To: design team
Subject: kick-off, six-axis collaborative robot arm

Small assembly shops want a robot arm that loads machines and packs parts beside their people, without a fence. We will build 300 a year.

**Work**
- Payload 10 kg, gripper included, with its centre of gravity up to 50 mm beyond the tool face, anywhere in reach.
- Reach at least 900 mm from the shoulder axis to the last wrist axis.
- Base and wrists turn at least 300° either way from the middle. The elbow folds at least 135° either way from straight.
- At least 100°/s at base and shoulder, 150°/s at elbow and wrists.
- Repeatability ±0.1 mm at the tool face.

**Safety**
- ISO 10218-1 and ISO/TS 15066 apply. The arm must notice contact with a person.
- If the supply fails, every joint holds its load. A technician can free any joint by hand with the power off.

**Surroundings**
- Indoors, IP54, upright on a bench.
- No cable or hose outside the arm, apart from the supply cable at the foot and the gripper's plug.
- Under 36 kg, so that two people can lift it into place.
- A failed motor drive must be exchangeable on the customer's bench without taking the arm apart.

**Interfaces**
- Bench: four M8 screws on a 170 mm circle, and two opposite 8 mm dowels on a 164 mm circle, 12° on from two of the screws. The foot stays within 190 × 190 mm, its cable socket included.
- Supply: 48 V DC from our control cabinet, 350 W on average, through an M17 connector.
- Tool: ISO 9409-1-50-4-M6. Grippers take 24 V at up to 0.5 A through an eight-pole M8 connector.

Processes, materials and suppliers are open.

The designer's answer:

**What 10 kg does to each joint**

I make the upper arm 460 mm and the forearm 425 mm between axes. The wrist adds 124.5 mm, so the last wrist axis reaches 1009.5 mm.

The worst pose is the arm level, with the wrist turned so that the load lies furthest out. The load's centre is then √(124.5² + 146.5²) = 192 mm from the first wrist axis, and 1.077 m from the shoulder.

- Shoulder: 98.1 N × 1.077 m = 106 N·m, plus about 105 N·m for the arm's own weight (an estimate), makes 211 N·m.
- Elbow: 98.1 × 0.617 = 61 N·m, plus about 41, makes 102 N·m.
- First wrist joint: 98.1 × 0.192 = 19 N·m, plus the small weight beyond it.

**Three sizes of one joint**

One joint size for all six axes would need the fewest parts. But a shoulder gear weighs 2.94 kg and a wrist gear 0.81 kg. Large gears in the three wrists would add 2.13 kg × 9.81 × (0.885 + 0.885 + 1.01) m = 58 N·m at the shoulder, and 269 N·m is more than its motor can hold. Six separate sizes would mean only 300 of each a year. I take three: large for base and shoulder, medium for the elbow, small for the wrists.

A wrist whose three axes meet in one point is easier to steer, but needs nested drives of its own. An offset wrist uses the small joint three times.

Each joint is a barrel with its output at one end, a cap at the other and a port at the side. The next link bolts to the output or the port.

**No play at the tool**

±0.1 mm at 1.04 m is 20 seconds of arc. A planetary gear with 3 minutes of play would let the tool move 0.9 mm when the load reverses. I use strain wave gears of sizes 32, 25 and 20. Their crossed roller bearings also carry the next link. The flexspline is fixed and the circular spline turns, which gives 101:1.

A second magnetic ring sits on the output shaft, so each joint measures its own output as well as its motor.

**Motor against load**

With 75% efficiency the joints give this:

| | Motor, lasting | Joint, lasting / peak | Needed |
|---|---|---|---|
| Large | 3.1 N·m | 235 / 330 N·m | 211 |
| Medium | 1.5 N·m | 114 / 150 N·m | 102 |
| Small | 0.55 N·m | 42 / 56 N·m | 19 + own weight |

The gears allow average torques of 281, 140 and 64 N·m. At 120°/s the large motor turns at 2020 rpm, against 2550 without load. At 180°/s the others turn at 3030, against 4010.

The motors are frameless. The rigid cam sits on the motor shaft, and the gear allows it 0.03 mm off centre, so motor frame, carrier and rear bearing fit without play.

**Holding without power**

A disc brake's coil would have to pull off the whole clamping force, 211 / 101 / (0.4 × 0.0353) = 148 N to hold the shoulder's load, for as long as the arm moves. Here a solenoid only lifts a pin out of a four-toothed star against a 2 N spring. Without current the pin drops.

The star is clamped between two linings, so a hard stop slips before it breaks the gear. The large joint slips at 0.4 × 310 N × 35.3 mm = 4.4 N·m at the motor, or 444 N·m at the output. Medium and small slip at 212 and 91 N·m. All three lie above the load and below the gears' momentary limits of 841, 369 and 191 N·m.

The pin runs in a steel guide set in the bearing carrier, so the solenoid takes none of the blow.

The solenoids and the gate drivers have a 48 V rail of their own. Cutting it turns off every motor and drops every pin.

**Wires through turning joints**

Slip rings would turn without end, but the brief asks for 300°, and they add contacts that wear in every joint. I lead thin PTFE wires through a hollow output shaft with a 15 mm bore. AWG20 bears 2550° a metre, so 300° takes 118 mm of the 136.5 mm base shaft. AWG24 bears 3440°, so the first two wrist joints need 87 mm of 99.5. The controller allows 360°, but 140° at the elbow. A full turn also uses free wire beyond the shafts' ends. Ties on both sides of each joint keep the twist away from the plugs.

The mean draw is 350 W / 48 V = 7.3 A. Two AWG20 wires a pole (14 A) carry it behind a slow 12 A fuse; short lifts take up to 23 A.

**Housings and tubes**

The housings have two crossing rooms, with undercuts behind the port's socket and below the cap's screw bosses. A die's steel core could not be pulled out; a sand core breaks out. At 300 to 900 of a size a year they are sand-cast in A356 with 4 mm walls, heat treated to T6, then milled at bores and faces. Six grooves in a thickened back shed heat.

The caps are moulded in PC-ABS, with grooves and screw wells formed by the cavity.

The arms are extruded 6063 tube, 100 and 78 mm across with 2.5 mm walls. When the shoulder's brake slips at 444 N·m, the bored end, 2 mm thick, sees 444 000 / 14 800 mm³ = 30 MPa, or some 40 at a pin's hole, as the pins sit on the flank that bends least; 6063-T6 yields at 170. Turned 6061 collars are bonded and pinned into the ends.

Links join by a spigot in a socket, with ten radial screws under a rubber band; only base and tool flange take axial screws, from their far sides. A flange with axial screws would stand out past the barrel. One screw sits 6° off its step, so a link goes on one way only.

**Foot, tool end and sealing**

The bench screws lie 60 mm from the centre each way, which leads to a 154 mm square plate. Two lugs stand out from it, one with the M17 socket. The tool flange is turned 6061 with the ISO pattern, and holds a small board that makes the gripper's 24 V.

O-rings seal the spigots, a PTFE ring each turning gap, and foam gaskets the caps and the base cover.

**Assembly and service**

Motor, bearings and brake are built up as a unit and go in from the output end, followed by gear and output flange. Brake pin, encoders and drive board go in from the cap end. The finished joints are then joined from the base outward, with the wires fed through. The drive board comes last under the cap, so it comes out first.

**Check against the brief**

- Payload: 211 of 235 N·m at the shoulder and 102 of 114 at the elbow by calculation; to be tested, as the arm's own weight and the gears' efficiency are estimates and the margin is only a tenth. Whether the closed housings shed the motors' heat at this load has yet to be worked out.
- Reach: met, 1009.5 mm.
- Travel: met at base and wrists, 360° either way, but the first two wrist joints make a full turn only where the tool clears the forearm. The controller stops the elbow at 140° either way, as it folds an estimated 150° before wrist meets shoulder; to be tested. The model doesn't have this stop: its elbow can still turn until the wrist runs into the shoulder.
- Speed: set to 120 and 180°/s; to be tested under load.
- Repeatability: to be tested.
- Contact sensing and both safety standards: to be tested. Contact is read from motor current, and the second safety channel sits in the cabinet, not in the joints. Still to be settled before release: whether one fault in a joint can hide a contact, and which speeds keep a blow within ISO/TS 15066.
- Holding without power: missed as yet. Each brake slips well above its load, but the arm falls if the star's teeth break, and they are still too weak. The motor may turn 90° before the pin meets a tooth. That is 0.9° at the joint, or up to 16 mm at full reach from the shoulder alone, and any slip adds to it. The buyer must still be asked whether this drop is allowed; if not, the star needs more teeth.
- Freeing by hand: missed as yet. A knob on the pin frees the joint, but the cap must come off first, which is too slow if someone is trapped. What has to be worked out is a way to pull the knob from outside while someone bears the arm, with IP54 kept; the model doesn't have it yet.
- IP54: to be tested.
- No outside cables: met, all wires run inside shafts, housings and tubes.
- Mass: to be weighed. The pieces add up to 32.1 kg without the wires and the parts on the boards, which leaves 3.9 kg for these.
- Drive exchange: met, with cap, plugs, ties and a few fixings; the joint must then be zeroed again.
- Foot: met, 167 × 166 mm with the socket. Bench pattern: met, four holes on 170 mm and two on 164, 12° on. Tool pattern: met, four M6 on 50 mm.
- Supply: 48 V and M17 socket met; the 350 W average is to be tested.
- Gripper supply: met, 24 V at 0.6 A through an eight-pole M8 socket.

Three weak spots remain. The twisted wires are wear parts, and a life test must set when they are changed. The star's teeth come close to yield in a stop at full speed, by estimate, and need an endurance test. If they break one after another, the arm falls, so before release they must be made stronger and pass that test. A thicker star wouldn't help, as its mass, and so the blow, grows as much as its strength. What has to be worked out is a shape of teeth and ring that stays well below yield; the model doesn't have it yet. The encoders know one turn only, so each drive but the elbow's, which stays within one, stores which of its two turns it is on, in a memory that outlasts a power cut. A joint turned by hand without power can still wake on the wrong one and tear its wires, so their twist must be looked at under the cap before it runs again. That can be forgotten, so these joints need a turn counter that works without power; the model has none yet.

design.py (build123d, millimetres) builds the pieces and their assembly, and ends with product, the parts list, where each made piece names the folder of its shop programs. Its other words: bodies: what moves as one, the first standing still; joins: how the copies of a body hold; joints: a tree, each at 0 in the pose drawn; couples: gears, screws, belts and cables; order: each copy with the way it comes from, and how far; show: about six seconds of the product at work; stands: false if it is held, hung or bolted down; mounted: what a wall, door or bench holds; yearly: how many are made in a year; spec: the ratings, loads, sizes and flows of such a product; drives: what moves each axis; tools: tool points with their payload; harnesses: wires and cables with their ends, holds and runs, cut to length; tolerances: datums, sizes and fits that matter, by piece. Part 1 of 3:

FILE: design.py
"""Six-axis collaborative arm, 10 kg: three sizes of joint module, two tubes, a base and a tool flange."""

import math
from collections import defaultdict
from dataclasses import dataclass
from functools import cache

from build123d import *


# ---------------------------------------------------------------- links and pose
UPPER_ARM, FOREARM = 460, 425  # J2 to J3, J3 to J4
BASE_TURN, ARM_LEAN, ELBOW_OPEN, TOOL_TURN = -38, 34, 65, -105
JOINT_GAP = 0.5  # between two housings that turn on each other
VOLTS, RATIO, EFFICIENCY = 48, 101, 0.75  # a circular spline of 202 teeth turns on a fixed flexspline of 200

# ---------------------------------------------------------------- fits and threads
LEAD, BREAK = 0.5, 0.3  # lead-in chamfer, broken edge
SLIP, PRESS, BOND = 0.02, 0.035, 0.1  # on the shaft's radius: off for a pilot or retaining compound, on for a press fit, off for epoxy
LIGHT_PRESS = 0.02  # off the radius of a thin cup that a puller takes off again
SPIGOT_FIT = 0.06  # off the radius of a spigot that goes into a milled socket
GEAR_FIT, RING_FIT = 0.04, 0.012  # on a bore's radius round a bought part: the gear unit, an outer ring set in retaining compound
# Nothing between the gear and the motor's bearings has play to speak of, so the rigid cam is forced 0.015 off the gear's axis at most. The front bearing
# floats in an H6 seat, which lets the cam find its own centre; with all play taken up one way it is 0.029 off, where the gear allows 0.03.
GEAR_TIGHT, CARRIER_TIGHT, SEAT_TIGHT = 0.012, 0.017, 0.01  # on the radius, at the middle of the band: motor frame in the gear H6/m6, carrier in the frame H6/n6, rear bearing's seat N6
GEAR_PILOT, ENCODER_FIT = 1.5, 0.005  # height of the motor frame's pilot in the gear; on the radius of the output encoder ring's bore
PITCH = {2.5: 0.45, 3: 0.5, 4: 0.7, 5: 0.8, 6: 1}
TAP_DRILL = {2.5: 2.05, 3: 2.5, 4: 3.3, 5: 4.2, 6: 5}
CLEAR = {2.5: 2.9, 3: 3.4, 4: 4.5, 5: 5.5, 6: 6.6}
HEAD = {2.5: 4.5, 3: 5.5, 4: 7, 5: 8.5, 6: 10}  # ISO 4762
KEY = {2.5: 2, 3: 2.5, 4: 3, 5: 4, 6: 5}
SUNK = 2.24  # ISO 10642: head over thread
M6_WASHER = (6.4, 12, 1.6)  # ISO 7089

# ---------------------------------------------------------------- housings and caps, all sizes
# The castings are A356-T6 (165 MPa at yield, 95 in shear): they go out to be solution treated and aged before they are machined. They are listed as A356
# The gears' screws are tightened to 9, 4.5 and 2 N m (9, 5.6 and 3.3 kN) in threads 3 d long or more, which yield at 19.6, 12.5 and 8.6 kN.
# The port screws are tightened to 3, 1.5 and 0.7 N m, and bear on their wall with 100 MPa at most in a brake stop; the base's, at 8 N m, with 85 MPa under their washers.
WALL, CAP_WALL = 4, 2.5
PORT_STEP, BAND = 0.5, 1  # the port is this much slimmer than the barrel; depth of the band's seat over its screws
BAND_LIP, LIP_HEIGHT = 0.7, 0.4  # keeps the band from walking onto the turning gap
BAND_STRETCH = 0.5  # the band's bore is this much under its seat, on the radius
PORT_SCREWS, RING_SCREWS, SPLINE_SCREWS, CAM_SCREWS = 10, 12, 16, 4
PORT_WELL = {3: 6.8, 4: 9}  # in a thick wall a counterbore brings the port screw's head close to the spigot, so that its shank is sheared and hardly bent
ODD_SCREW = 6  # one port screw stands so many degrees off its step, so that a spigot goes on one way only
FRAME_PIN, FRAME_PIN_ANGLE, FRAME_PIN_HOLE, FRAME_PIN_DEPTH = (3, 8), 15, 3.2, 5  # clocks the motor in its housing, whose blind hole keeps it captive
GROOVES, BULGE_EDGE, BULGE_DRAFT = 6, 5, 3
PANEL_DEPTH, PANEL_CORNER = 0.5, 2
CAP_SCREW_IN, CAP_BOSS, CAP_WELL, CAP_FOOT, CAP_SPOT = 5.5, 5, 6.4, 6, 6.4
CAP_SPOT_DEPTH, CAP_GRIP, CAP_THREAD, CAP_LEAN = 1.5, 6, 7, 0.5
GASKET, GASKET_SET = 2, 1.35  # closed-cell EPDM foam, free and squeezed
SLIDE_RING, SLIDE_SEAT, SLIDE_PLAY = 4, 0.5, 0.15
SLIDE_CORD, SLIDE_GROOVE = 1.5, (2, 1.3)  # the O-ring that presses the slide ring on the flange; its groove's width, and depth from the seat
O_CORD, O_GROOVE, SPIGOT_SEAL = 1, (1.5, 0.8), 2  # the other O-rings; that of a spigot lies this far from the socket's floor
SEAL_STEP, SEAL_LAND, SEAL_RAMP = 0.5, 2.7, 0.9  # a socket narrows behind its screw holes, so the O-ring passes them free and is squeezed on a ramp of 29 degrees

# ---------------------------------------------------------------- rear end of every motor, up from the frame's rear face
NOSE, SEAL_WIDTH, BEARING_WIDTH = 12.5, 4, 7
REAR_BEARING, TUBE_BEARING = (25, 37, 7), (17, 26, 5)  # 6805 with C3 clearance, which locates the rotor both ways; 6803
SNAP_RING, SNAP_GROOVE, SNAP_WIDTH = (2.3, 1.5), 38.2, 1.6  # snap ring SB 37: its section; diameter and width of its standard groove
SHAFT_BORE, HUB_BORE, SHAFT_END = 20, 24, 13.5
CARRIER_PILOT, CARRIER_FLANGE, CARRIER_FLOOR, CARRIER_TOP = 2, 3, 6.5, 14
CARRIER_RIM, CARRIER_ROOM, CARRIER_HOLE, CARRIER_BOSS = 37.5, 30, 17, (20.5, 4.7)
CARRIER_SCREWS, POSTS, POST_CIRCLE, POST = (90, 210, 330), (60, 180, 300), 33.5, 6
LEAD_ANGLE, LEAD_NOTCH, NOTCH_CORNER = 155, 11, 4
SPRING = 1.5  # wave springs as fitted
HUB_NECK, HUB_FLANGE, HUB_THREAD, HUB_FLATS, HUB_SEAT = 28.5, 41, 32, 30.2, 30
HUB_FACE, HUB_STEP, HUB_TOP, HUB_PLAY = 8.5, 17, 19.5, 0.15
# The star is light, and is its own spring: struck at 3030 rpm (0.14 J) it gives 0.3, and the blow is 1.1 kN.
STAR, STAR_ROOT, STAR_TIP, STAR_TEETH, STAR_TOOTH, STAR_BLEND = 1.9, 19, 29, 4, 2.4, 10
LINING, WASHER, PRELOAD, SPANNER_CIRCLE, SPANNER_HOLE = 0.5, 0.91, 2.8, 18.4, 2
LINING_GRIP = 0.4
STAR_Z = HUB_FACE + LINING
WASHER_Z = STAR_Z + STAR + LINING
PRELOAD_Z = WASHER_Z + WASHER + SPRING
POLE, POLE_PAIRS, TRACK_PITCH, SENSOR = 1.5, 32, 3.6, 0.9  # iC-MU150: master track 30.56 across, nonius track 23.36; the chip's height
SENSOR_CIRCLE = POLE * POLE_PAIRS / math.pi - TRACK_PITCH / 2
TRACK, SHIM, RING_HUB, RING_SCREW = (20, 34, 1.5), 0.3, (23, 6), 3.5  # both magnetic rings: bore, outside, thickness; the output ring's hub and its set screw's height
WIRE_TUBE, WIRE_BORE, TUBE_END, FLOAT = 19, 15, 32, 0.5  # the support bearing floats on the output shaft
PLATE, PLATE_HOLE, PLATE_NOTCH = 2.66, 43, 7
SOLENOID_AT, SOLENOID_D, SOLENOID_LENGTH, PIN = 27.5, 12, 22, 4
SOLENOID_THREAD, SOLENOID_PITCH, SOLENOID_NOSE = 8, 0.75, 3
SOLENOID_OHMS, SOLENOID_HOLD = 60, 0.18  # its coil, which gets the full voltage to lift; the amperes that then hold it
GUIDE, GUIDE_FOOT, GUIDE_TOP, GUIDE_BORE, GUIDE_FLATS = 12, 1, 25, 4.03, 10.4  # the brake pin's guide, which stands in the carrier
GUIDE_SLOT, GUIDE_CORE, TOOTH_PLAY, FORK_PLAY, PLUNGER_PLAY = 4, (7.2, 5), 0.6, 0.15, 0.2  # the teeth's way through it; the tap drill and its depth
BRIDGE, BRIDGE_X, BRIDGE_SCREWS, BRIDGE_THREAD = 12, (-34, 8), ((-7, -25.5), (4, -25.5)), 6.5  # square bar under the drive's transistors
BOARD, BOARD_SCREW, ENCODER_HOLE, DRIVE_HOLE = 1.6, 3.2, 18, 25
ENCODER_Z = CARRIER_TOP + PLATE + POST
DRIVE_Z = ENCODER_Z + BOARD + POST
TRACK_Z = HUB_TOP + SHIM + TRACK[2]
AIR_GAP = ENCODER_Z - SENSOR - TRACK_Z
OUTPUT_TRACK_Z = ENCODER_Z + BOARD + SENSOR + AIR_GAP
DRIVE_RADIUS, DRIVE_BULGE, DRIVE_BACK, DRIVE_FRONT, SOLENOID_NOTCH = 44, 16, -49, 31, 14
TIE_POST, SADDLE, SADDLE_FLOOR = 15, (8, 13, 5.8), 1.5
TIE_POSTS = {"port": (POSTS[0], 160), "shaft": (POSTS[2], 20)}  # where each trunk is tied, and the way it runs there toward its plugs


@dataclass(eq=False)
class Size:
    """One size of joint module. Its origin is where the axes of joint and port cross; the cap is at +z, the port at +x."""

    name: str
    r: float  # barrel
    out: float  # to the output face
    top: float  # to the cap's crown
    port: float  # to the port's face
    bulge: float  # the finned back stands out this far
    low: float  # and ends this far below the origin
    rim: tuple  # height of the slanted rim at the back and at the port
    crown: tuple  # radius of the cap's edge at the sides and at the back
    groove: tuple  # width, corner, pitch, depth
    panel: tuple  # the sunk field in the crown
    side_screws: float  # angle of the cap's side screws on the bulge
    fin_screws: float  # y of the cap's screws among the fins
    bolt: float  # thread of port and gear screws
    socket: float  # depth of the port's socket
    port_screw: int  # length
    sink: float  # its head lies this far under the band's seat
    gear: int  # strain wave size; the sizes below are its catalogue's
    gear_r: float
    gear_length: float
    ring_circle: float
    spline: tuple  # radius, height, bolt circle radius
    screws: tuple  # length through the outer ring and through the circular spline
    motor: tuple  # stator outside, rotor outside, rotor bore, stack, winding head
    shaft: tuple  # front journal, front bore, thread of the cam screws
    frame_flange: float
    rear: float  # the motor frame's rear face
    winding: tuple  # the motor's lasting N m, and its N m an ampere: at full speed its own voltage is under 80% of the supply
    rating: tuple  # the controller's limits: N m, degrees a second
    leads: tuple  # the motor's: AWG, wires a phase, width of their notches
    brake: float  # newtons on the brake's linings

    def __post_init__(self):
        self.rated = round(self.winding[0] * RATIO * EFFICIENCY)  # within the gears' limits for average torque: 281, 140 and 64 N m
        self.amps = round(self.winding[0] / self.winding[1], 1)
        self.slip = round(LINING_GRIP * self.brake * (HUB_THREAD / 2 + BREAK + STAR_ROOT) / 1000, 1)  # 444, 212 and 91 N m at the joint; the gears bear 841, 369 and 191 for a moment
        self.back = -self.r - self.bulge
        self.groove_floor = self.back + self.groove[3]
        self.slope = math.degrees(math.atan2(self.rim[1] - self.rim[0], self.r - self.back))
        self.port_r = self.r - PORT_STEP
        self.band_r = self.port_r - BAND
        self.head_r = self.band_r - self.sink
        self.band = self.port - self.r - 0.1
        self.screw_depth = round(SUNK * self.bolt / 2 + BAND_LIP + LIP_HEIGHT / 2, 1)
        self.spigot = self.gear_r - 2
        self.seal_r = self.spigot - SEAL_STEP
        self.gear_bore = self.gear_r + GEAR_FIT
        self.recess = self.spline[2] + HEAD[self.bolt] / 2 + 1
        self.web = JOINT_GAP + self.socket - self.bolt
        self.face_circle = round((self.spigot + self.recess) / 2 + 0.3)
        self.cup_r = self.gear * 1.27  # the size is the pitch diameter in tenths of an inch
        self.race = self.spline[0] + 1.5
        self.gear_back = self.gear_length - self.out
        self.seat = self.gear_back + self.frame_flange
        self.ledge = self.spline[1] + 1 + self.screws[0] - self.out  # tapped through, as far as the gear's screws reach
        self.frame_r = self.motor[0] / 2 + 6
        self.frame_circle = self.frame_r - 3
        self.ledge_r = self.frame_r + 2
        self.front_bearing = (self.shaft[0], self.shaft[0] + 12, BEARING_WIDTH)
        self.bearing_z = self.gear_back - 5
        self.stack_z = self.gear_back + 4.5 + self.motor[4]
        self.cam_z = 8 - self.out
        self.cam_circle = round((self.shaft[0] + self.shaft[1]) / 4, 1)
        self.o_rings = (round(2 * self.cup_r + 3.5), round(2 * self.race + 3), round(2 * (self.seal_r - O_CORD)))  # bores: the gear's two faces, the spigot
        self.slide_o_ring = round(2 * (self.gear_r + SLIDE_SEAT - SLIDE_CORD))
        self.bearing_spring = (self.shaft[0] + 7.5, self.shaft[0] + 11.5)
        self.seal_z = SPIGOT_SEAL - self.socket  # from the port's face

    def rim_z(self, x):
        return self.rim[0] + (x - self.back) * math.tan(math.radians(self.slope))

    def rim_place(self):
        return Pos(0, 0, self.rim_z(0)) * Rot(0, -self.slope, 0)

    def grooves(self):
        return [(k - (GROOVES - 1) / 2) * self.groove[2] for k in range(GROOVES)]

    def cap_screws(self):
        """Each cap screw's spot face in the housing."""
        half = [polar(self.r - CAP_SCREW_IN, 30)]
        if self.side_screws:
            x, y = polar(self.r - CAP_SCREW_IN, self.side_screws)
            half.append((x - self.bulge, y))
        if self.fin_screws:
            half.append((self.groove_floor + CAP_SCREW_IN, self.fin_screws))
        return [(x, side * y, round(self.rim_z(x) - CAP_SPOT_DEPTH, 1)) for x, y in half for side in (1, -1)]


LARGE = Size("Large", r=75, out=82, top=88, port=88, bulge=25, low=57, rim=(40, 76), crown=(9, 20), groove=(6.4, 2.3, 10, 7), panel=(77, 66), side_screws=104, fin_screws=10,
             bolt=5, socket=14, port_screw=12, sink=0, gear=32, gear_r=71, gear_length=42, ring_circle=66, spline=(55, 11, 50), screws=(50, 30),
             motor=(104, 66, 40, 30, 7), shaft=(40, 29, 3), frame_flange=5, rear=13, winding=(3.1, 0.22), rating=(330, 120), leads=(18, 2, 15), brake=310)
MEDIUM = Size("Medium", r=60, out=77, top=74, port=71, bulge=16, low=54, rim=(38, 63), crown=(8, 18), groove=(4.8, 2.3, 8, 6), panel=(60, 56), side_screws=120, fin_screws=0,
              bolt=4, socket=12, port_screw=10, sink=2, gear=25, gear_r=55, gear_length=34, ring_circle=51, spline=(42.5, 9, 38.5), screws=(40, 25),
              motor=(76, 49, 35, 22, 5), shaft=(35, 24, 3), frame_flange=4, rear=-2, winding=(1.5, 0.14), rating=(150, 180), leads=(20, 2, 14), brake=150)
SMALL = Size("Small", r=51, out=64, top=60, port=60, bulge=16, low=48, rim=(17, 52), crown=(6, 18), groove=(4, 1.9, 7, 5), panel=(52, 48), side_screws=0, fin_screws=14,
             bolt=3, socket=10, port_screw=8, sink=4, gear=20, gear_r=45, gear_length=29, ring_circle=42, spline=(35, 8, 31), screws=(35, 20),
             motor=(60, 38, 30, 13, 4.5), shaft=(30, SHAFT_BORE, 2.5), frame_flange=4, rear=-4, winding=(0.55, 0.14), rating=(56, 180), leads=(22, 1, 9), brake=65)

# ---------------------------------------------------------------- tubes and collars
UPPER_TUBE, FORE_TUBE = 100, 78
TUBE_WALL, SEAT_WALL = 2.5, 2  # as extruded, and where the ends are bored
PLUG, PLUG_WALL, FLANGED_WALL, PLUG_ROOT, PLUG_FILLET = 25, 2.5, 6, 3, 0.8
TUBE_PIN, TUBE_PIN_HOLE = (4, 6), 4.1  # two clock each collar to its tube and back up the bond; flush, and touched up with paint
TUBE_PINS = {UPPER_TUBE: (25, 335), FORE_TUBE: (155, 205)}  # on one flank, where the load bends the tube least
SPIGOT_BACK = 4.5  # a collar's wall behind its threads, which are blind to keep water out
MOUNT_IN, MOUNT_THREAD = 3, 5.5  # the tie mount's screw: from the edge of the collar's bore, and its thread's depth
COLLAR_FLANGE, COLLAR_STEP, COLLAR_HEIGHT = 5, 124, 10  # at the shoulder
ELBOW_COLLAR, ELBOW_COLLAR_D, ELBOW_COLLAR_EDGE = 7, 114, 4
UPPER_LENGTH = UPPER_ARM - LARGE.port - COLLAR_HEIGHT - MEDIUM.port
FORE_LENGTH = FOREARM - MEDIUM.port - ELBOW_COLLAR - SMALL.port

# ---------------------------------------------------------------- base
BASE_SIDE, BASE_PLATE, BASE_CORNER, BASE_HEIGHT, BASE_DRAFT = 154, 20, 5, 76, 1.2
LUG_WIDTH, LUG_Z, SPOT = 58, 7, 2
FRONT_LUG, SIDE_LUG = (90, 39), (79, 43)  # face from the axis, top
BASE_ROOM, BASE_DECK, BASE_THROAT, DECK_SPOT = 69.5, 52, 54, 13
FOOT_CIRCLE, FOOT_HOLE, FOOT_SPOT = 170, 8.5, 16  # four M8 bolts
DOWELS, DOWEL_CIRCLE, DOWEL, DOWEL_DEPTH = (57, 237), 82, 8, 10
COVER, COVER_R, COVER_RECESS, COVER_EAR = 1.52, 72, 3.5, 5
COVER_SCREWS, COVER_CIRCLE = (30, 120, 210, 300), 77
INLET_Z, INLET_THREAD, INLET_D, INLET_LENGTH, INLET_DEPTH = 25, 16, 21, 12, 10
EARTH_CIRCLE, EARTH_ANGLE, EARTH_THREAD, EARTH_LUG = 60, 18, 6, 0.8
BASE_POST_ANGLE = 198  # the tie saddle's standoff under the deck

# ---------------------------------------------------------------- tool flange, down from its upper face
TOOL_STEPS = ((101, 7), (91, 20), (70, 32))  # diameter, depth
ISO_CIRCLE, ISO_THREAD, ISO_PILOT, ISO_DEPTH, ISO_PIN = 50, 6, 31.5, 6, 6  # ISO 9409-1-50-4-M6
ISO_BOSS, ISO_THREAD_DEPTH = (63, 6), 8  # the last step ends in that standard's outer centring diameter, 63 h8
TOOL_ROOM, TOOL_FLOOR, TOOL_SEAT, TOOL_BORE = 32, 19.5, 16.5, 6
TOOL_SOCKET_Z, TOOL_SOCKET, TOOL_SOCKET_TURN, TOOL_SPOT = 15, 8, 90, (9.5, 0.4)
TOOL_BOARD_R, TOOL_BOARD_FLAT, TOOL_POSTS, TOOL_SPACER = 29, 18, 22, 2
TOOL_TIE, TIE_SLOT, TIE_BRIDGE = -10, (5.5, 1.6), 5  # two slots in the board for the tie round its trunk

ON_FLOOR = (Align.CENTER, Align.CENTER, Align.MIN)
HANGING = (Align.CENTER, Align.CENTER, Align.MAX)
TO_PORT, OVER = Rot(0, 90, 0), Rot(180, 0, 0)


# ================================================================ sketches and cutters that several pieces use
def polar(r, angle):
    return r * math.cos(math.radians(angle)), r * math.sin(math.radians(angle))


def circle_of(r, z, angles):
    """Places on a circle; angles is a list, or a number of even steps from +x."""
    return [Pos(*polar(r, a), z) for a in ([360 * k / angles for k in range(angles)] if isinstance(angles, int) else angles)]


def radial(r, z):
    """The port screws' places round the z axis, each with its own z pointing outward."""
    return [Rot(0, 0, 90 + 360 * k / PORT_SCREWS + ODD_SCREW * (k == 0)) * Pos(r, 0, z) * TO_PORT for k in range(PORT_SCREWS)]


def corners(rows):
    """Rows of (r, z) or (r, z, chamfer) as plain corners."""
    points = []
    for k, row in enumerate(rows):
        for other in (rows[k - 1], rows[(k + 1) % len(rows)]) if len(row) > 2 else [None]:
            share = row[2] / math.dist(row[:2], other[:2]) if other else 0
            points.append(tuple(a + share * (b - a) for a, b in zip(row[:2], other or row)))
    return points


def half_section(rows, rounds=()):
    """The sketch to revolve about z; rounds are (r, z, radius)."""
    with BuildSketch(Plane.XZ) as sketch:
        with BuildLine():
            Polyline(*corners(rows), close=True)
        make_face()
        for r, z, radius in rounds:
            fillet(sketch.vertices().sort_by_distance((r, z, 0))[0], radius)
    return sketch.sketch


def ring_rows(inner, outer, z0, z1):
    return [(inner, z0), (outer, z0), (outer, z1), (inner, z1)]


def groove_rows(inner, outer, z, width):
    return ring_rows(inner, outer, z - width / 2, z + width / 2)


def turned(rows, rounds=()):
    with BuildPart() as piece:
        revolve(half_section(rows, rounds), Axis.Z)
    return piece.part


def drilled(d, depth):
    """A blind hole down from z = 0, with the drill's point."""
    return turned([(0, 0), (d / 2, 0), (d / 2, -depth), (0, -depth - 0.3 * d)])


def drill_depth(d, depth):
    return depth + 2 * PITCH[d]


@cache
def tapped(d, depth):
    """A blind tapped hole down from z = 0: the thread, the tap drill beyond it, and its point."""
    core, deep = TAP_DRILL[d] / 2, drill_depth(d, depth)
    return turned([(0, 0), (d / 2, 0), (d / 2, -depth), (core, -depth), (core, -deep), (0, -deep - 0.6 * core)])


def seal_bore_rows(s):
    """The inner end of a socket whose face is z = 0: the ramp, and the bore that the O-ring seals in."""
    return [(s.spigot, SEAL_LAND + SEAL_RAMP - s.socket), (s.seal_r, SEAL_LAND - s.socket), (s.seal_r, -s.socket)]


def socket_room(s):
    return turned([(0, 0), (s.spigot + LEAD, 0), (s.spigot, -LEAD), *seal_bore_rows(s), (0, -s.socket)])


def seal_land_rows(s, face, end):
    """The end of a spigot that carries the O-ring; face: the z of its socket's face. It clears the bore, so the spigot alone locates."""
    ramp = face - s.socket + SEAL_LAND
    return [(s.seal_r - BOND, end, BREAK), (s.seal_r - BOND, ramp + LEAD), (s.spigot - SPIGOT_FIT, ramp + SEAL_RAMP + 2 * BOND)]


def seal_groove(s, face):
    return half_section(groove_rows(s.seal_r - O_GROOVE[1], s.r, face + s.seal_z, O_GROOVE[0]))


def egg(r, bulge, plane=Plane.XY):
    with BuildSketch(plane) as sketch:
        with Locations((-bulge / 2, 0)):
            SlotCenterToCenter(bulge, 2 * r)
    return sketch.sketch


# ================================================================ housings
ELBOW_POST = (-58, 0, 30)  # the tie saddle's standoff, on a boss in the counterpart


def spot_faces(s, geared):
    return s.cap_screws() + [ELBOW_POST] * (not geared)


def housing_skin(s, stock=0):
    """Barrel, finned back and port as one solid, up to the slanted rim; with stock on the faces that are machined."""
    high, tip = s.top + 10, -s.low - s.r * math.tan(math.radians(BULGE_DRAFT))
    with BuildPart() as skin:
        with BuildSketch(Plane.YZ.offset(-s.bulge)) as flank:
            Polygon((0, tip), (s.r, -s.low), (s.r, high), (-s.r, high), (-s.r, -s.low), align=None)
            fillet(flank.vertices().group_by(Axis.Y)[1], BULGE_EDGE)
        extrude(amount=s.bulge)
        revolve(flank.sketch.split(Plane.XZ, Keep.BOTTOM), Axis((-s.bulge, 0, 0), (0, 0, 1)), 180)
        with Locations((0, 0, -s.out - stock)):
            Cylinder(s.r, high + s.out + stock, align=ON_FLOOR, rotation=(0, 0, 180))
        with Locations(TO_PORT):
            Cylinder(s.port_r, s.port + stock, align=ON_FLOOR)
        split(bisect_by=Plane(s.rim_place()).offset(stock), keep=Keep.BOTTOM)
    return skin.part


def housing_room(s, geared=True, stock=0):
    """The cored room: motor space, pocket behind the fins, port and neck; with stock in the bores that are machined."""
    inside, floor, far = s.r - WALL, s.port - s.socket, 10
    deck = s.ledge if geared else WALL - s.low
    with BuildPart() as room:
        with Locations(TO_PORT):
            add(turned([(0, 0), (s.port_r - WALL, 0), (s.port_r - WALL, floor - WALL), (s.spigot - WALL, floor - WALL), (s.spigot - WALL, s.port + far), (0, s.port + far)],
                       [(s.port_r - WALL, floor - WALL, 3)]))
        if geared:
            with Locations((0, 0, deck)):
                Cylinder(s.gear_r + WALL, s.out, align=HANGING, mode=Mode.SUBTRACT)
        with BuildSketch(Plane.XY.offset(deck)) as plan:
            add(egg(inside, s.bulge))
            split(bisect_by=Plane.YZ.offset(s.groove_floor + WALL))
        extrude(amount=s.top + far - deck)
        if geared:
            with BuildSketch(Plane.XY.offset(deck)) as pocket:
                add(plan.sketch_local)
                Circle(s.gear_r + WALL, mode=Mode.SUBTRACT)
                Rectangle(4 * s.r, 1.3 * s.r, mode=Mode.INTERSECT)
                fillet(pocket.vertices().group_by(Axis.Y)[0] + pocket.vertices().group_by(Axis.Y)[-1], 3)
            extrude(amount=WALL - s.low - deck)
            neck = [(s.ledge_r - stock, deck + 1), (s.ledge_r - stock, s.seat - stock), (s.gear_bore - stock, s.seat - stock), (s.gear_bore - stock, -s.out - far)]
        else:
            neck = [(inside - 1, deck + 1), (inside - 1, s.socket + WALL - s.out), (s.spigot - WALL, s.socket + WALL - s.out), (s.spigot - WALL, -s.out - far)]
        add(turned([(0, neck[0][1]), *neck, (0, -s.out - far)]), rotation=(0, 0, 180))
        for x, y, z in s.cap_screws():
            toward = 180 if abs(y) == s.fin_screws else math.degrees(math.atan2(y, x if x > 0 else x + s.bulge))
            with BuildSketch(Plane.XY.offset(z - CAP_THREAD - WALL)):
                SlotCenterPoint(Vector(x, y) + Vector(polar(CAP_BOSS, toward)), (x, y), 2 * CAP_BOSS)
            extrude(amount=s.top + 2 * far, mode=Mode.SUBTRACT)
        if not geared:
            with BuildSketch(Plane.XY.offset(ELBOW_POST[2] + CAP_SPOT_DEPTH)):
                SlotCenterPoint((s.groove_floor, 0), ELBOW_POST[:2], 2 * CAP_BOSS)
            extrude(amount=-CAP_SPOT_DEPTH - CAP_THREAD - WALL, mode=Mode.SUBTRACT)
    return room.part


def socket_cutter(s):
    """What is machined out of a port whose face is z = 0: the socket, the band's seat and the countersunk holes."""
    with BuildPart() as cutter:
        add(socket_room(s))
        revolve(half_section(ring_rows(s.band_r + LIP_HEIGHT, s.r + 1, -s.band, 0)), Axis.Z)
        revolve(half_section(ring_rows(s.band_r, s.r + 1, -s.band, -BAND_LIP)), Axis.Z)
        head, hole, through = SUNK * s.bolt / 2, CLEAR[s.bolt] / 2, s.spigot - s.head_r - 1
        well, top = PORT_WELL[s.bolt] / 2 if s.sink else head + 0.1, s.sink + LIP_HEIGHT
        with Locations(radial(s.head_r, -s.screw_depth)):
            add(turned([(0, top), (well, top), (well, well - head), (hole, hole - head), (hole, through), (0, through)]))
    return cutter.part


def housing(s, geared=True):
    with BuildPart() as piece:
        add(housing_skin(s))
        add(housing_room(s, geared), mode=Mode.SUBTRACT)
        with BuildSketch(Plane.XY.offset(-s.out)):  # cooling grooves
            with Locations([(s.groove_floor, y) for y in s.grooves()]):
                RectangleRounded(s.bulge, s.groove[0], s.groove[1], align=(Align.MAX, Align.CENTER))
        extrude(amount=s.out + s.top, mode=Mode.SUBTRACT)
        with Locations([TO_PORT * Pos(0, 0, s.port)] + [Rot(180, 0, 0) * Pos(0, 0, s.out)] * (not geared)):
            add(socket_cutter(s), mode=Mode.SUBTRACT)
        if geared:
            mouth = s.gear_r + SLIDE_SEAT
            revolve(half_section([(0, -s.out), (mouth + LEAD, -s.out), (mouth, LEAD - s.out), (mouth, SLIDE_RING - s.out), (0, SLIDE_RING - s.out)]), Axis.Z, mode=Mode.SUBTRACT)
            with Locations(circle_of(s.ring_circle, s.seat, RING_SCREWS)):
                Cylinder(s.bolt / 2, s.ledge - s.seat, align=ON_FLOOR, mode=Mode.SUBTRACT)
            with Locations([at * OVER for at in circle_of(s.ring_circle, s.seat, [FRAME_PIN_ANGLE])]):
                add(drilled(FRAME_PIN_HOLE, FRAME_PIN_DEPTH), mode=Mode.SUBTRACT)
        with Locations(spot_faces(s, geared)):
            Cylinder(CAP_SPOT / 2, CAP_GRIP, align=ON_FLOOR, mode=Mode.SUBTRACT)
            add(tapped(3, CAP_THREAD), mode=Mode.SUBTRACT)
    return piece.part


def make_large_housing():
    return housing(LARGE)


def make_medium_housing():
    return housing(MEDIUM)


def make_small_housing():
    return housing(SMALL)


def make_elbow_counterpart():
    return housing(MEDIUM, geared=False)


# ================================================================ caps, gaskets, bands
def cap_dome(s, inset):
    """The cap's body, or with an inset the room in it: a drafted skirt, and an edge that is rounder at the back."""
    sections = []
    for angle in range(0, 91, 15):
        fall, draw = 1 - math.sin(math.radians(angle)), 1 - math.cos(math.radians(angle)) + angle / 1500
        side, back = (radius - inset for radius in s.crown)
        r = s.r - CAP_LEAN - inset - side * draw
        front = Vector(r, 0, s.top - inset - side * fall)
        along = front - Vector(s.back + CAP_LEAN + inset + back * draw, 0, s.top - inset - back * fall)
        plane = Plane(front - along.normalized() * r, x_dir=along, z_dir=along.cross(Vector(0, 1, 0)))
        sections.append(egg(r, along.length - 2 * r, plane))
    with BuildPart() as dome:
        loft([egg(s.r - inset, s.bulge, Plane.XY.offset(s.rim[0])), sections[0]], ruled=True)
        loft(sections)
    return dome.part


def cap(s):
    rim, lean = Plane(s.rim_place()).offset(GASKET_SET), math.tan(math.radians(0.7))
    tall = s.top - s.rim[0]
    with BuildPart() as room:
        add(cap_dome(s, CAP_WALL))
        split(bisect_by=Plane((s.groove_floor + CAP_WALL, 0, s.rim[0]), z_dir=(1, 0, -lean)))
        with Locations(s.cap_screws()):
            Cone(CAP_BOSS - BREAK, CAP_BOSS - BREAK + tall * lean, tall, align=ON_FLOOR, mode=Mode.SUBTRACT)
    with BuildPart() as piece:
        add(cap_dome(s, 0))
        add(room.part, mode=Mode.SUBTRACT)
        split(bisect_by=rim)  # a plane rim
        with BuildSketch(Plane.XY.offset(s.top)):
            with Locations([(s.groove_floor + tall * lean, y) for y in s.grooves()]):
                RectangleRounded(s.bulge, s.groove[0] + 2 * tall * lean, s.groove[1] + tall * lean, align=(Align.MAX, Align.CENTER))
        extrude(amount=-tall, taper=0.7, mode=Mode.SUBTRACT)
        with BuildSketch(Plane.XY.offset(s.top)):
            with Locations((-s.bulge / 2, 0)):
                RectangleRounded(*s.panel, PANEL_CORNER)
        extrude(amount=-PANEL_DEPTH, taper=20, mode=Mode.SUBTRACT)
        with Locations(s.cap_screws()):  # feet locate the cap and limit the gasket's squeeze
            Cone(CAP_FOOT / 2, CAP_FOOT / 2 + CAP_GRIP * lean, CAP_GRIP, align=ON_FLOOR)
            add(turned([(0, 0), (CLEAR[3] / 2, 0), (CLEAR[3] / 2 + CAP_GRIP * lean, CAP_GRIP), (CAP_WELL / 2, CAP_GRIP), (CAP_WELL / 2 + tall * lean, tall + CAP_GRIP), (0, tall + CAP_GRIP)]), mode=Mode.SUBTRACT)
    return piece.part


def make_large_cap():
    return cap(LARGE)


def make_medium_cap():
    return cap(MEDIUM)


def make_small_cap():
    return cap(SMALL)


def gasket(s):
    """Flat, in the plane of the rim."""
    spots = [spot[:2] for spot in s.cap_screws()]
    with BuildPart() as rim:
        with BuildSketch(Plane(Rot(0, s.slope, 0))):
            add(egg(s.r - CAP_LEAN, s.bulge))
            split(bisect_by=Plane.YZ.offset(s.groove_floor + CAP_LEAN))
            add(egg(s.r - WALL, s.bulge).split(Plane.YZ.offset(s.groove_floor + WALL)), mode=Mode.SUBTRACT)
            with Locations(spots):
                Circle(CAP_BOSS + 1)
                Circle(CAP_SPOT / 2, mode=Mode.SUBTRACT)
            add(egg(s.r - CAP_LEAN, s.bulge).split(Plane.YZ.offset(s.groove_floor + CAP_LEAN)), mode=Mode.INTERSECT)
        extrude(amount=s.r, both=True)
    outline = section(rim.part, Plane.XY)
    with BuildPart() as piece:
        extrude(outline, GASKET, dir=(0, 0, 1))
    return piece.part


def make_large_gasket():
    return gasket(LARGE)


def make_medium_gasket():
    return gasket(MEDIUM)


def make_small_gasket():
    return gasket(SMALL)


def band(s):
    """Covers the port screws."""
    return turned(ring_rows(s.band_r - BAND_STRETCH, s.port_r, -s.band, -BAND_LIP))


def make_large_band():
    return band(LARGE)


def make_medium_band():
    return band(MEDIUM)


def make_small_band():
    return band(SMALL)


def slide_ring_rows(s):
    inner, outer = s.spigot - SPIGOT_FIT, s.gear_r + SLIDE_SEAT - SLIDE_PLAY
    return [(inner, 0), (outer, 0), (outer, SLIDE_RING, 0.1), (inner, SLIDE_RING, BREAK)]


def slide_ring_floor(s):
    return s.gear_r + SLIDE_SEAT - SLIDE_GROOVE[1]


def slide_ring(s):
    """Seals the turning gap. It floats in its seat on an O-ring, which keeps it on the flange warm or cold."""
    with BuildPart() as piece:
        revolve(half_section(slide_ring_rows(s)), Axis.Z)
        revolve(half_section(groove_rows(slide_ring_floor(s), s.r, SLIDE_RING / 2, SLIDE_GROOVE[0])), Axis.Z, mode=Mode.SUBTRACT)
    return piece.part


def make_large_slide_ring():
    return slide_ring(LARGE)


def make_medium_slide_ring():
    return slide_ring(MEDIUM)


def make_small_slide_ring():
    return slide_ring(SMALL)


# ================================================================ turned pieces of a module
def output_flange_rows(s):
    """z = 0 lies on the circular spline."""
    end, outer, bore = -JOINT_GAP - s.socket, s.spigot - SPIGOT_FIT, TUBE_BEARING[0] / 2
    return [(bore, -s.web), (s.recess, -s.web), (s.recess, end, BREAK), *seal_land_rows(s, -JOINT_GAP, end), (outer, SLIDE_RING, LEAD),
            (s.spline[0], SLIDE_RING, LEAD), (s.spline[0], 0), (bore, 0, BREAK)]


def port_thread(s):
    return s.port_screw + 1 - (s.head_r - s.spigot)  # the screw and a turn to spare


FACE_THREADS = {LARGE: (6, 11.5), SMALL: (3, 6.5)}  # for the base and the tool flange: size, depth
FACE_PINS, FACE_PIN_ANGLE = {LARGE: (5, 12), SMALL: FRAME_PIN}, 9  # their dowels


def face_pin(s, z):
    return Pos(*polar(s.face_circle, FACE_PIN_ANGLE), z)


def output_flange(s):
    with BuildPart() as piece:
        revolve(half_section(output_flange_rows(s)), Axis.Z)
        revolve(seal_groove(s, -JOINT_GAP), Axis.Z, mode=Mode.SUBTRACT)
        with Locations(circle_of(s.spline[2], 0, SPLINE_SCREWS)):
            Hole(CLEAR[s.bolt] / 2)
        with Locations(radial(s.spigot, -JOINT_GAP - s.screw_depth)):
            add(tapped(s.bolt, port_thread(s)), mode=Mode.SUBTRACT)
        if s in FACE_THREADS:
            with Locations([at * Rot(180, 0, 0) for at in circle_of(s.face_circle, -JOINT_GAP - s.socket, PORT_SCREWS)]):
                add(tapped(*FACE_THREADS[s]), mode=Mode.SUBTRACT)
            with Locations(face_pin(s, -JOINT_GAP - s.socket)):
                Cylinder((FACE_PINS[s][0] + SLIP) / 2, FACE_PINS[s][1] / 2 + 1, align=ON_FLOOR, mode=Mode.SUBTRACT)
    return piece.part


def make_large_output_flange():
    return output_flange(LARGE)


def make_medium_output_flange():
    return output_flange(MEDIUM)


def make_small_output_flange():
    return output_flange(SMALL)


def output_shaft_rows(s):
    """Carries the wires through the motor, and the output's angle back to the encoder."""
    seat, start, step, end = TUBE_BEARING[0] / 2, -s.out - s.web, s.rear + HUB_TOP - TUBE_BEARING[2] - FLOAT, s.rear + TUBE_END
    return [(WIRE_BORE / 2, start, BREAK), (seat - SLIP, start, BREAK), (seat - SLIP, -s.out), (WIRE_TUBE / 2, -s.out),
            (WIRE_TUBE / 2, step), (seat, step), (seat, end, BREAK), (WIRE_BORE / 2, end, BREAK)]


def make_large_output_shaft():
    return turned(output_shaft_rows(LARGE))


def make_medium_output_shaft():
    return turned(output_shaft_rows(MEDIUM))


def make_small_output_shaft():
    return turned(output_shaft_rows(SMALL))


def motor_frame_rows(s):
    journal, bearing, stator, tip = s.shaft[0] / 2, s.front_bearing[1] / 2, s.motor[0] / 2, s.gear_back - NOSE
    floor, pilot, spring = s.gear_back + 3, s.gear_back - GEAR_PILOT, s.bearing_z - SPRING
    return [(journal + 1.5, tip), (bearing + 2.5, tip, LEAD), (bearing + 2.5, pilot), (s.race + GEAR_TIGHT, pilot, BREAK), (s.race + GEAR_TIGHT, s.gear_back),
            (s.gear_r - SLIP, s.gear_back, BREAK), (s.gear_r - SLIP, s.seat, LEAD),
            (s.frame_r, s.seat), (s.frame_r, s.rear, LEAD), (stator, s.rear, LEAD), (stator, s.stack_z), (stator - 1, s.stack_z), (stator - 1, floor),
            (bearing, floor, LEAD), (bearing, spring), (journal + 3.5, spring, BREAK), (journal + 3.5, tip + 1), (journal + 1.5, tip + 1)]


FRAME_THREAD = 7


def motor_frame(s):
    with BuildPart() as piece:
        revolve(half_section(motor_frame_rows(s)), Axis.Z)
        with Locations(circle_of(s.ring_circle, s.seat, RING_SCREWS)):
            Hole(CLEAR[s.bolt] / 2)
        with Locations(circle_of(s.frame_circle, s.rear, CARRIER_SCREWS)):
            add(tapped(3, FRAME_THREAD), mode=Mode.SUBTRACT)
        with Locations(circle_of(s.ring_circle, s.seat, [FRAME_PIN_ANGLE])):
            Hole(FRAME_PIN[0] / 2)
        with Locations(Rot(0, 0, LEAD_ANGLE) * Pos(s.frame_r, 0, s.rear)):  # the motor's leads leave here
            Box(20, s.leads[2], LEAD_NOTCH, align=HANGING, mode=Mode.SUBTRACT)
    return piece.part


def make_large_motor_frame():
    return motor_frame(LARGE)


def make_medium_motor_frame():
    return motor_frame(MEDIUM)


def make_small_motor_frame():
    return motor_frame(SMALL)


def motor_shaft_rows(s):
    journal, seat, bore, end = s.shaft[0] / 2, s.motor[2] / 2 - SLIP, s.shaft[1] / 2, s.rear + SHAFT_END
    collar, shoulder = s.bearing_z + BEARING_WIDTH, s.rear - CARRIER_PILOT
    step = shoulder + BEARING_WIDTH
    lightened = [(SHAFT_BORE / 2, shoulder - 8), (bore, shoulder - 13)] * (2 * bore > SHAFT_BORE)
    return [(bore, s.cam_z, BREAK), (journal, s.cam_z, LEAD), (journal, collar), (journal + 1.8, collar), (journal + 1.8, s.stack_z), (seat, s.stack_z),
            (seat, shoulder - 4.5), (HUB_NECK / 2, shoulder - 3.5), (HUB_NECK / 2, shoulder), (REAR_BEARING[0] / 2, shoulder), (REAR_BEARING[0] / 2, step - 0.8),
            (HUB_BORE / 2 + PRESS, step), (HUB_BORE / 2 + PRESS, end, BREAK), (SHAFT_BORE / 2, end, BREAK), *lightened]


CAM_THREAD = 6


def motor_shaft(s):
    with BuildPart() as piece:
        revolve(half_section(motor_shaft_rows(s)), Axis.Z)
        with Locations([at * Rot(180, 0, 0) for at in circle_of(s.cam_circle, s.cam_z, CAM_SCREWS)]):
            add(tapped(s.shaft[2], CAM_THREAD), mode=Mode.SUBTRACT)
    return piece.part


def make_large_motor_shaft():
    return motor_shaft(LARGE)


def make_medium_motor_shaft():
    return motor_shaft(MEDIUM)


def make_small_motor_shaft():
    return motor_shaft(SMALL)


def carrier_grip(s):
    return CARRIER_FLANGE if s.frame_r > CARRIER_RIM else CARRIER_TOP


def bearing_carrier_rows(s):
    """z = 0 lies on the motor frame."""
    pilot, bearing, lip, (boss, low) = s.motor[0] / 2 + CARRIER_TIGHT, REAR_BEARING[1] / 2 - SEAT_TIGHT, BEARING_WIDTH - CARRIER_PILOT, CARRIER_BOSS
    flange = [(s.frame_r, 0, BREAK), (s.frame_r, CARRIER_FLANGE, 0.2), (CARRIER_RIM, CARRIER_FLANGE)] if s.frame_r > CARRIER_RIM else [(CARRIER_RIM, 0, BREAK)]
    return [(bearing, -low, BREAK), (boss, -low, LEAD), (boss, -CARRIER_PILOT), (pilot, -CARRIER_PILOT, BREAK), (pilot, 0), *flange,
            (CARRIER_RIM, CARRIER_TOP, BREAK), (CARRIER_ROOM, CARRIER_TOP, 0.2), (CARRIER_ROOM, CARRIER_FLOOR), (CARRIER_HOLE, CARRIER_FLOOR, BREAK), (CARRIER_HOLE, lip), (bearing, lip)]


POST_THREAD, SNAP_Z = 5, -CARRIER_PILOT - SNAP_RING[1] / 2
SNAP_GROOVE_Z = SNAP_Z + (SNAP_WIDTH - SNAP_RING[1]) / 2  # the groove's spare width lies under the bearing's corner, and adds nothing to the rotor's end play


def bearing_carrier(s):
    with BuildPart() as piece:
        revolve(half_section(bearing_carrier_rows(s)), Axis.Z)
        revolve(half_section(groove_rows(CARRIER_HOLE, SNAP_GROOVE / 2, SNAP_GROOVE_Z, SNAP_WIDTH)), Axis.Z, mode=Mode.SUBTRACT)
        with BuildSketch(Plane(Rot(0, 0, LEAD_ANGLE) * Pos(s.frame_circle, 0, 0))):  # the motor's leads lie in here while it passes the housing's ledge
            RectangleRounded(20, s.leads[2], NOTCH_CORNER, align=(Align.MIN, Align.CENTER))
        extrude(amount=CARRIER_TOP, mode=Mode.SUBTRACT)
        with Locations(circle_of(s.frame_circle, 0, CARRIER_SCREWS)):
            Hole(CLEAR[3] / 2)
        with Locations(circle_of(POST_CIRCLE, CARRIER_TOP, POSTS)):
            add(tapped(3, POST_THREAD), mode=Mode.SUBTRACT)
        with Locations((SOLENOID_AT, 0, GUIDE_FOOT)):  # seat of the brake pin's guide
            Cylinder(GUIDE / 2, CARRIER_TOP, align=ON_FLOOR, mode=Mode.SUBTRACT)
    return piece.part


def make_large_bearing_carrier():
    return bearing_carrier(LARGE)


def make_medium_bearing_carrier():
    return bearing_carrier(MEDIUM)


def make_small_bearing_carrier():
    return bearing_carrier(SMALL)


# ================================================================ pin brake and boards, the same in all joints
def brake_hub_rows():
    start, seat = BEARING_WIDTH - CARRIER_PILOT, HUB_TOP - TUBE_BEARING[2]
    return [(HUB_BORE / 2, start, BREAK), (HUB_NECK / 2, start, BREAK), (HUB_NECK / 2, HUB_FACE - 1.5), (HUB_FLANGE / 2, HUB_FACE - 1.5), (HUB_FLANGE / 2, HUB_FACE),
            (HUB_THREAD / 2, HUB_FACE), (HUB_THREAD / 2, HUB_STEP, LEAD), (HUB_SEAT / 2, HUB_STEP), (HUB_SEAT / 2, HUB_TOP, BREAK),
            (TUBE_BEARING[1] / 2 + RING_FIT, HUB_TOP, BREAK), (TUBE_BEARING[1] / 2 + RING_FIT, seat), (HUB_BORE / 2, seat)]


def make_brake_hub():
    with BuildPart() as piece:
        revolve(half_section(brake_hub_rows()), Axis.Z)
        with Locations([Rot(0, 0, angle) * Pos(HUB_FLATS / 2, 0, STAR_Z + STAR) for angle in (0, 180)]):  # two flats drive the pressure washer
            Box(HUB_THREAD, HUB_THREAD, HUB_TOP, align=(Align.MIN, Align.CENTER, Align.MIN), mode=Mode.SUBTRACT)
    return piece.part


def make_brake_star():
    """Slips between the linings on the hub's flange and the pressure washer when the pin catches a tooth."""
    with BuildPart() as piece:
        with BuildSketch() as plan:
            Circle(STAR_ROOT)
            with PolarLocations(STAR_TIP, STAR_TEETH, 180 / STAR_TEETH):
                Rectangle(STAR_TIP - STAR_ROOT + 1, STAR_TOOTH, align=(Align.MAX, Align.CENTER))
            fillet([v for v in plan.vertices() if abs(v.Y) > 1 and math.hypot(v.X, v.Y) < STAR_TIP], STAR_BLEND)
            fillet([v for v in plan.vertices() if math.hypot(v.X, v.Y) > STAR_TIP], LEAD)
            Circle(HUB_THREAD / 2 + HUB_PLAY, mode=Mode.SUBTRACT)
        extrude(amount=STAR)
    return piece.part


def make_pressure_washer():
    with BuildSketch() as hole:
        Circle(HUB_THREAD / 2 + HUB_PLAY)
        Rectangle(HUB_FLATS + 2 * HUB_PLAY, HUB_FLANGE, mode=Mode.INTERSECT)
    with BuildPart() as piece:
        with BuildSketch():
            Circle(HUB_FLANGE / 2)
            add(hole.sketch, mode=Mode.SUBTRACT)
        extrude(amount=WASHER)
    return piece.part


def preload_ring_rows():
    return [(HUB_THREAD / 2, 0), (HUB_FLANGE / 2, 0), (HUB_FLANGE / 2, PRELOAD, 0.2), (HUB_THREAD / 2, PRELOAD)]


def make_preload_ring():
    """M32 x 1; sets the slip torque, and is then locked with thread lock."""
    with BuildPart() as piece:
        revolve(half_section(preload_ring_rows()), Axis.Z)
        with Locations(circle_of(SPANNER_CIRCLE, PRELOAD, 2)):
            Hole(SPANNER_HOLE / 2)
    return piece.part


def pin_guide_rows():
    r, bore, (core, deep) = GUIDE / 2 - SLIP, GUIDE_BORE / 2, GUIDE_CORE
    thread_end = GUIDE_TOP - SOLENOID_NOSE - LEAD
    return [(bore, GUIDE_FOOT), (r, GUIDE_FOOT, BREAK), (r, GUIDE_TOP, BREAK), (SOLENOID_THREAD / 2, GUIDE_TOP), (SOLENOID_THREAD / 2, thread_end),
            (core / 2, thread_end), (core / 2, GUIDE_TOP - deep), (bore, GUIDE_TOP - deep)]


def make_brake_pin_guide():
    """Takes the star's blow from the pin (430 MPa) into the carrier (130 MPa), so that solenoid and brake plate bear none of it."""
    with BuildPart() as piece:
        revolve(half_section(pin_guide_rows()), Axis.Z)
        with Locations([Rot(0, 0, angle) * Pos(GUIDE_FLATS / 2, 0, CARRIER_TOP - FORK_PLAY) for angle in (90, 270)]):  # the brake plate's fork clocks it and keeps it down
            Box(GUIDE, GUIDE, GUIDE_TOP, align=(Align.MIN, Align.CENTER, Align.MIN), mode=Mode.SUBTRACT)
        with Locations((STAR_TIP + TOOTH_PLAY - SOLENOID_AT, 0, STAR_Z - TOOTH_PLAY)):  # the teeth pass here
            Box(GUIDE, GUIDE, GUIDE_SLOT, align=(Align.MAX, Align.CENTER, Align.MIN), mode=Mode.SUBTRACT)
    return piece.part

def make_brake_plate():
    with BuildPart() as piece:
        with BuildSketch():
            Circle(CARRIER_RIM)
            Circle(PLATE_HOLE / 2, mode=Mode.SUBTRACT)
            for angle in CARRIER_SCREWS:
                SlotCenterPoint(polar(CARRIER_RIM, angle), polar(SMALL.frame_circle, angle), PLATE_NOTCH, mode=Mode.SUBTRACT)
            RectangleRounded(SOLENOID_AT + GUIDE / 2 + BREAK, GUIDE_FLATS + 2 * FORK_PLAY, PLATE, align=(Align.MIN, Align.CENTER), mode=Mode.SUBTRACT)
        extrude(amount=PLATE)
        with Locations(circle_of(POST_CIRCLE, PLATE, POSTS) + [Pos(x, y, PLATE) for x, y in BRIDGE_SCREWS]):
            Hole(CLEAR[3] / 2)
    return piece.part


def bridge_plan():
    with BuildSketch() as plan:
        with Locations((BRIDGE_X[0], -PLATE_HOLE / 2)):
            Rectangle(BRIDGE_X[1] - BRIDGE_X[0], BRIDGE, align=(Align.MIN, Align.MAX))
    return plan.sketch


def make_heat_bridge():
    """Leads the transistors' heat from the gap pad into brake plate, carrier and housing."""
    with BuildPart() as piece:
        extrude(bridge_plan(), BRIDGE)
        with Locations([Pos(x, y) * Rot(180, 0, 0) for x, y in BRIDGE_SCREWS]):
            add(tapped(3, BRIDGE_THREAD), mode=Mode.SUBTRACT)
    return piece.part


def joint_board(outline, hole):
    with BuildPart() as piece:
        with BuildSketch():
            add(outline)
            with Locations((DRIVE_BACK, 0)):
                Rectangle(DRIVE_FRONT - DRIVE_BACK, 3 * DRIVE_RADIUS, align=(Align.MIN, Align.CENTER), mode=Mode.INTERSECT)
            Circle(hole / 2, mode=Mode.SUBTRACT)
            SlotCenterPoint((2 * SOLENOID_AT, 0), (SOLENOID_AT, 0), SOLENOID_NOTCH, mode=Mode.SUBTRACT)
        extrude(amount=BOARD)
        with Locations(circle_of(POST_CIRCLE, BOARD, POSTS)):
            Hole(BOARD_SCREW / 2)
    return piece.part


def make_encoder_board():
    """Lies face down between the two magnetic rings."""
    with BuildSketch() as outline:
        Circle(CARRIER_RIM)
        with Locations((BRIDGE_X[1] + 1, PLATE_HOLE / 2 - 1)):  # clears the heat bridge
            RectangleRounded(2 * CARRIER_RIM, CARRIER_RIM, 1, align=(Align.MAX, Align.MIN), mode=Mode.SUBTRACT)
    return joint_board(outline.sketch, ENCODER_HOLE)


def make_drive_board():
    return joint_board(egg(DRIVE_RADIUS, DRIVE_BULGE), DRIVE_HOLE)


def make_wrist_drive_board():
    return joint_board(egg(DRIVE_RADIUS, DRIVE_BULGE), DRIVE_HOLE)


# ================================================================ tubes and collars
def tube_rows(d, length):
    seat, bore, step = d / 2 - SEAT_WALL, d / 2 - TUBE_WALL, PLUG + 1
    return [(seat, 0, PLUG_FILLET), (d / 2, 0, BREAK), (d / 2, length, BREAK), (seat, length, PLUG_FILLET), (seat, length - step), (bore, length - step - 1), (bore, step + 1), (seat, step)]


def tube_pins(d, z):
    """The cross pins' places in a tube's skin, each with its own z pointing outward."""
    return [Rot(0, 0, angle) * Pos(d / 2, 0, z) * TO_PORT for angle in TUBE_PINS[d]]


def arm_tube(d, length):
    with BuildPart() as piece:
        revolve(half_section(tube_rows(d, length)), Axis.Z)
        with Locations(tube_pins(d, PLUG / 2) + tube_pins(d, length - PLUG / 2)):
            Cylinder(TUBE_PIN_HOLE / 2, 2 * TUBE_WALL, align=HANGING, mode=Mode.SUBTRACT)
    return piece.part


def make_upper_tube():
    return arm_tube(UPPER_TUBE, UPPER_LENGTH)


def make_forearm_tube():
    return arm_tube(FORE_TUBE, FORE_LENGTH)


def plug_bore(tube, flanged):
    return tube / 2 - SEAT_WALL - (FLANGED_WALL if flanged else PLUG_WALL)


def collar_rows(s, tube, flange=()):
    """z = 0 is the port's face. A spigot for the port, a flange if there is one, and a plug that is bonded into the tube."""
    plug, outer, inner, bore = tube / 2 - SEAT_WALL - BOND, s.spigot - SPIGOT_FIT, s.spigot - port_thread(s) - SPIGOT_BACK, plug_bore(tube, flange)
    end, seat = (LEAD - s.socket, flange[-1][1]) if flange else (-s.socket, 0)
    root = [(bore, -PLUG_ROOT, BREAK), (inner, -PLUG_ROOT)] if flange else [(bore, 0), (inner, 0, BREAK)]
    return [(inner, end, BREAK), *seal_land_rows(s, 0, end), (outer, 0), *flange, (plug, seat), (plug, seat + PLUG, 1), (bore, seat + PLUG, LEAD), *root]


def mount_screw(rows):
    """The tie mount's screw, on the face beside the collar's narrowest bore; its z points out of the spigot."""
    r, z = min(row[:2] for row in rows)
    return Pos(-r - MOUNT_IN, 0, z) * OVER


SHOULDER_COLLAR = collar_rows(LARGE, UPPER_TUBE, [(LARGE.port_r, 0), (LARGE.port_r, COLLAR_FLANGE, 1), (COLLAR_STEP / 2, COLLAR_FLANGE), (COLLAR_STEP / 2, COLLAR_HEIGHT, 1)])
UPPER_END_COLLAR = collar_rows(MEDIUM, UPPER_TUBE)
FOREARM_COLLAR = collar_rows(MEDIUM, FORE_TUBE, [(ELBOW_COLLAR_D / 2, 0), (ELBOW_COLLAR_D / 2, ELBOW_COLLAR)])
FOREARM_COLLAR_ROUND = [(ELBOW_COLLAR_D / 2, ELBOW_COLLAR, ELBOW_COLLAR_EDGE)]
WRIST_COLLAR = collar_rows(SMALL, FORE_TUBE)


def collar(s, tube, rows, rounds=()):
    seat = max(row[1] for row in rows) - PLUG
    with BuildPart() as piece:
        revolve(half_section(rows, [*rounds, (tube / 2 - SEAT_WALL - BOND, seat, PLUG_FILLET)]), Axis.Z)
        revolve(seal_groove(s, 0), Axis.Z, mode=Mode.SUBTRACT)
        with Locations(tube_pins(tube, seat + PLUG / 2)):
            Cylinder(TUBE_PIN[0] / 2, tube / 4, align=HANGING, mode=Mode.SUBTRACT)
        with Locations(radial(s.spigot, -s.screw_depth)):
            add(tapped(s.bolt, port_thread(s)), mode=Mode.SUBTRACT)
        with Locations(mount_screw(rows)):
            add(tapped(3, MOUNT_THREAD), mode=Mode.SUBTRACT)
    return piece.part


def make_shoulder_collar():
    return collar(LARGE, UPPER_TUBE, SHOULDER_COLLAR)


def make_upper_end_collar():
    return collar(MEDIUM, UPPER_TUBE, UPPER_END_COLLAR)


def make_forearm_collar():
    return collar(MEDIUM, FORE_TUBE, FOREARM_COLLAR, FOREARM_COLLAR_ROUND)


def make_wrist_collar():
    return collar(SMALL, FORE_TUBE, WRIST_COLLAR)


# ================================================================ base
FEET = (45, 135, 225, 315)


def base_skin(stock=0):
    """Drafted both ways from the underside of the lugs."""
    lean = math.tan(math.radians(BASE_DRAFT))
    with BuildPart() as skin:
        with BuildSketch(Plane.XY.offset(LUG_Z)) as plate:
            Rectangle(BASE_SIDE, BASE_SIDE)
            chamfer(plate.vertices(), BASE_CORNER)
        extrude(amount=BASE_PLATE - LUG_Z, taper=BASE_DRAFT)
        extrude(plate.sketch, -LUG_Z - stock, taper=BASE_DRAFT)
        with Locations((0, 0, LUG_Z)):
            Cone(LARGE.r + (BASE_HEIGHT - LUG_Z) * lean, LARGE.r - stock * lean, BASE_HEIGHT + stock - LUG_Z, align=ON_FLOOR)
        for turn, (face, top) in ((-90, FRONT_LUG), (0, SIDE_LUG)):
            with BuildSketch(Plane.XY.offset(LUG_Z)):
                RectangleRounded(face, LUG_WIDTH, 2, rotation=turn, align=(Align.MIN, Align.CENTER))
            extrude(amount=top - LUG_Z, taper=BASE_DRAFT)
    return skin.part


def base_room(far=0):
    with BuildPart() as room:
        revolve(half_section([(0, -far), (BASE_ROOM, -far), (BASE_ROOM, BASE_DECK - SPOT), (BASE_THROAT, BASE_DECK - SPOT), (BASE_THROAT, BASE_HEIGHT + far), (0, BASE_HEIGHT + far)],
                             [(BASE_ROOM, BASE_DECK - SPOT, 2)]), Axis.Z)
        with BuildSketch(Plane.XZ):
            with Locations((0, (LUG_Z + FRONT_LUG[1]) / 2)):
                RectangleRounded(LUG_WIDTH - 12, FRONT_LUG[1] - LUG_Z - 12, 4)
        extrude(amount=FRONT_LUG[0] - 6)
    return room.part


def cover_outline(play=0):
    with BuildSketch() as outline:
        Circle(COVER_R + play)
        for angle in COVER_SCREWS:
            SlotCenterPoint(polar(COVER_R - COVER_EAR, angle), polar(COVER_CIRCLE, angle), 2 * (COVER_EAR + play))
    return outline.sketch


INLET = Pos(SIDE_LUG[0] - SPOT, 0, INLET_Z) * TO_PORT
INLET_SPOT, COVER_THREAD = 23, 6
EARTH = Pos(*polar(EARTH_CIRCLE, EARTH_ANGLE), BASE_DECK) * OVER
BASE_POST = Pos(*polar(EARTH_CIRCLE, BASE_POST_ANGLE), BASE_DECK) * Rot(0, 0, BASE_POST_ANGLE + 90) * OVER
WASHER_SEAT = BASE_DECK + M6_WASHER[2]
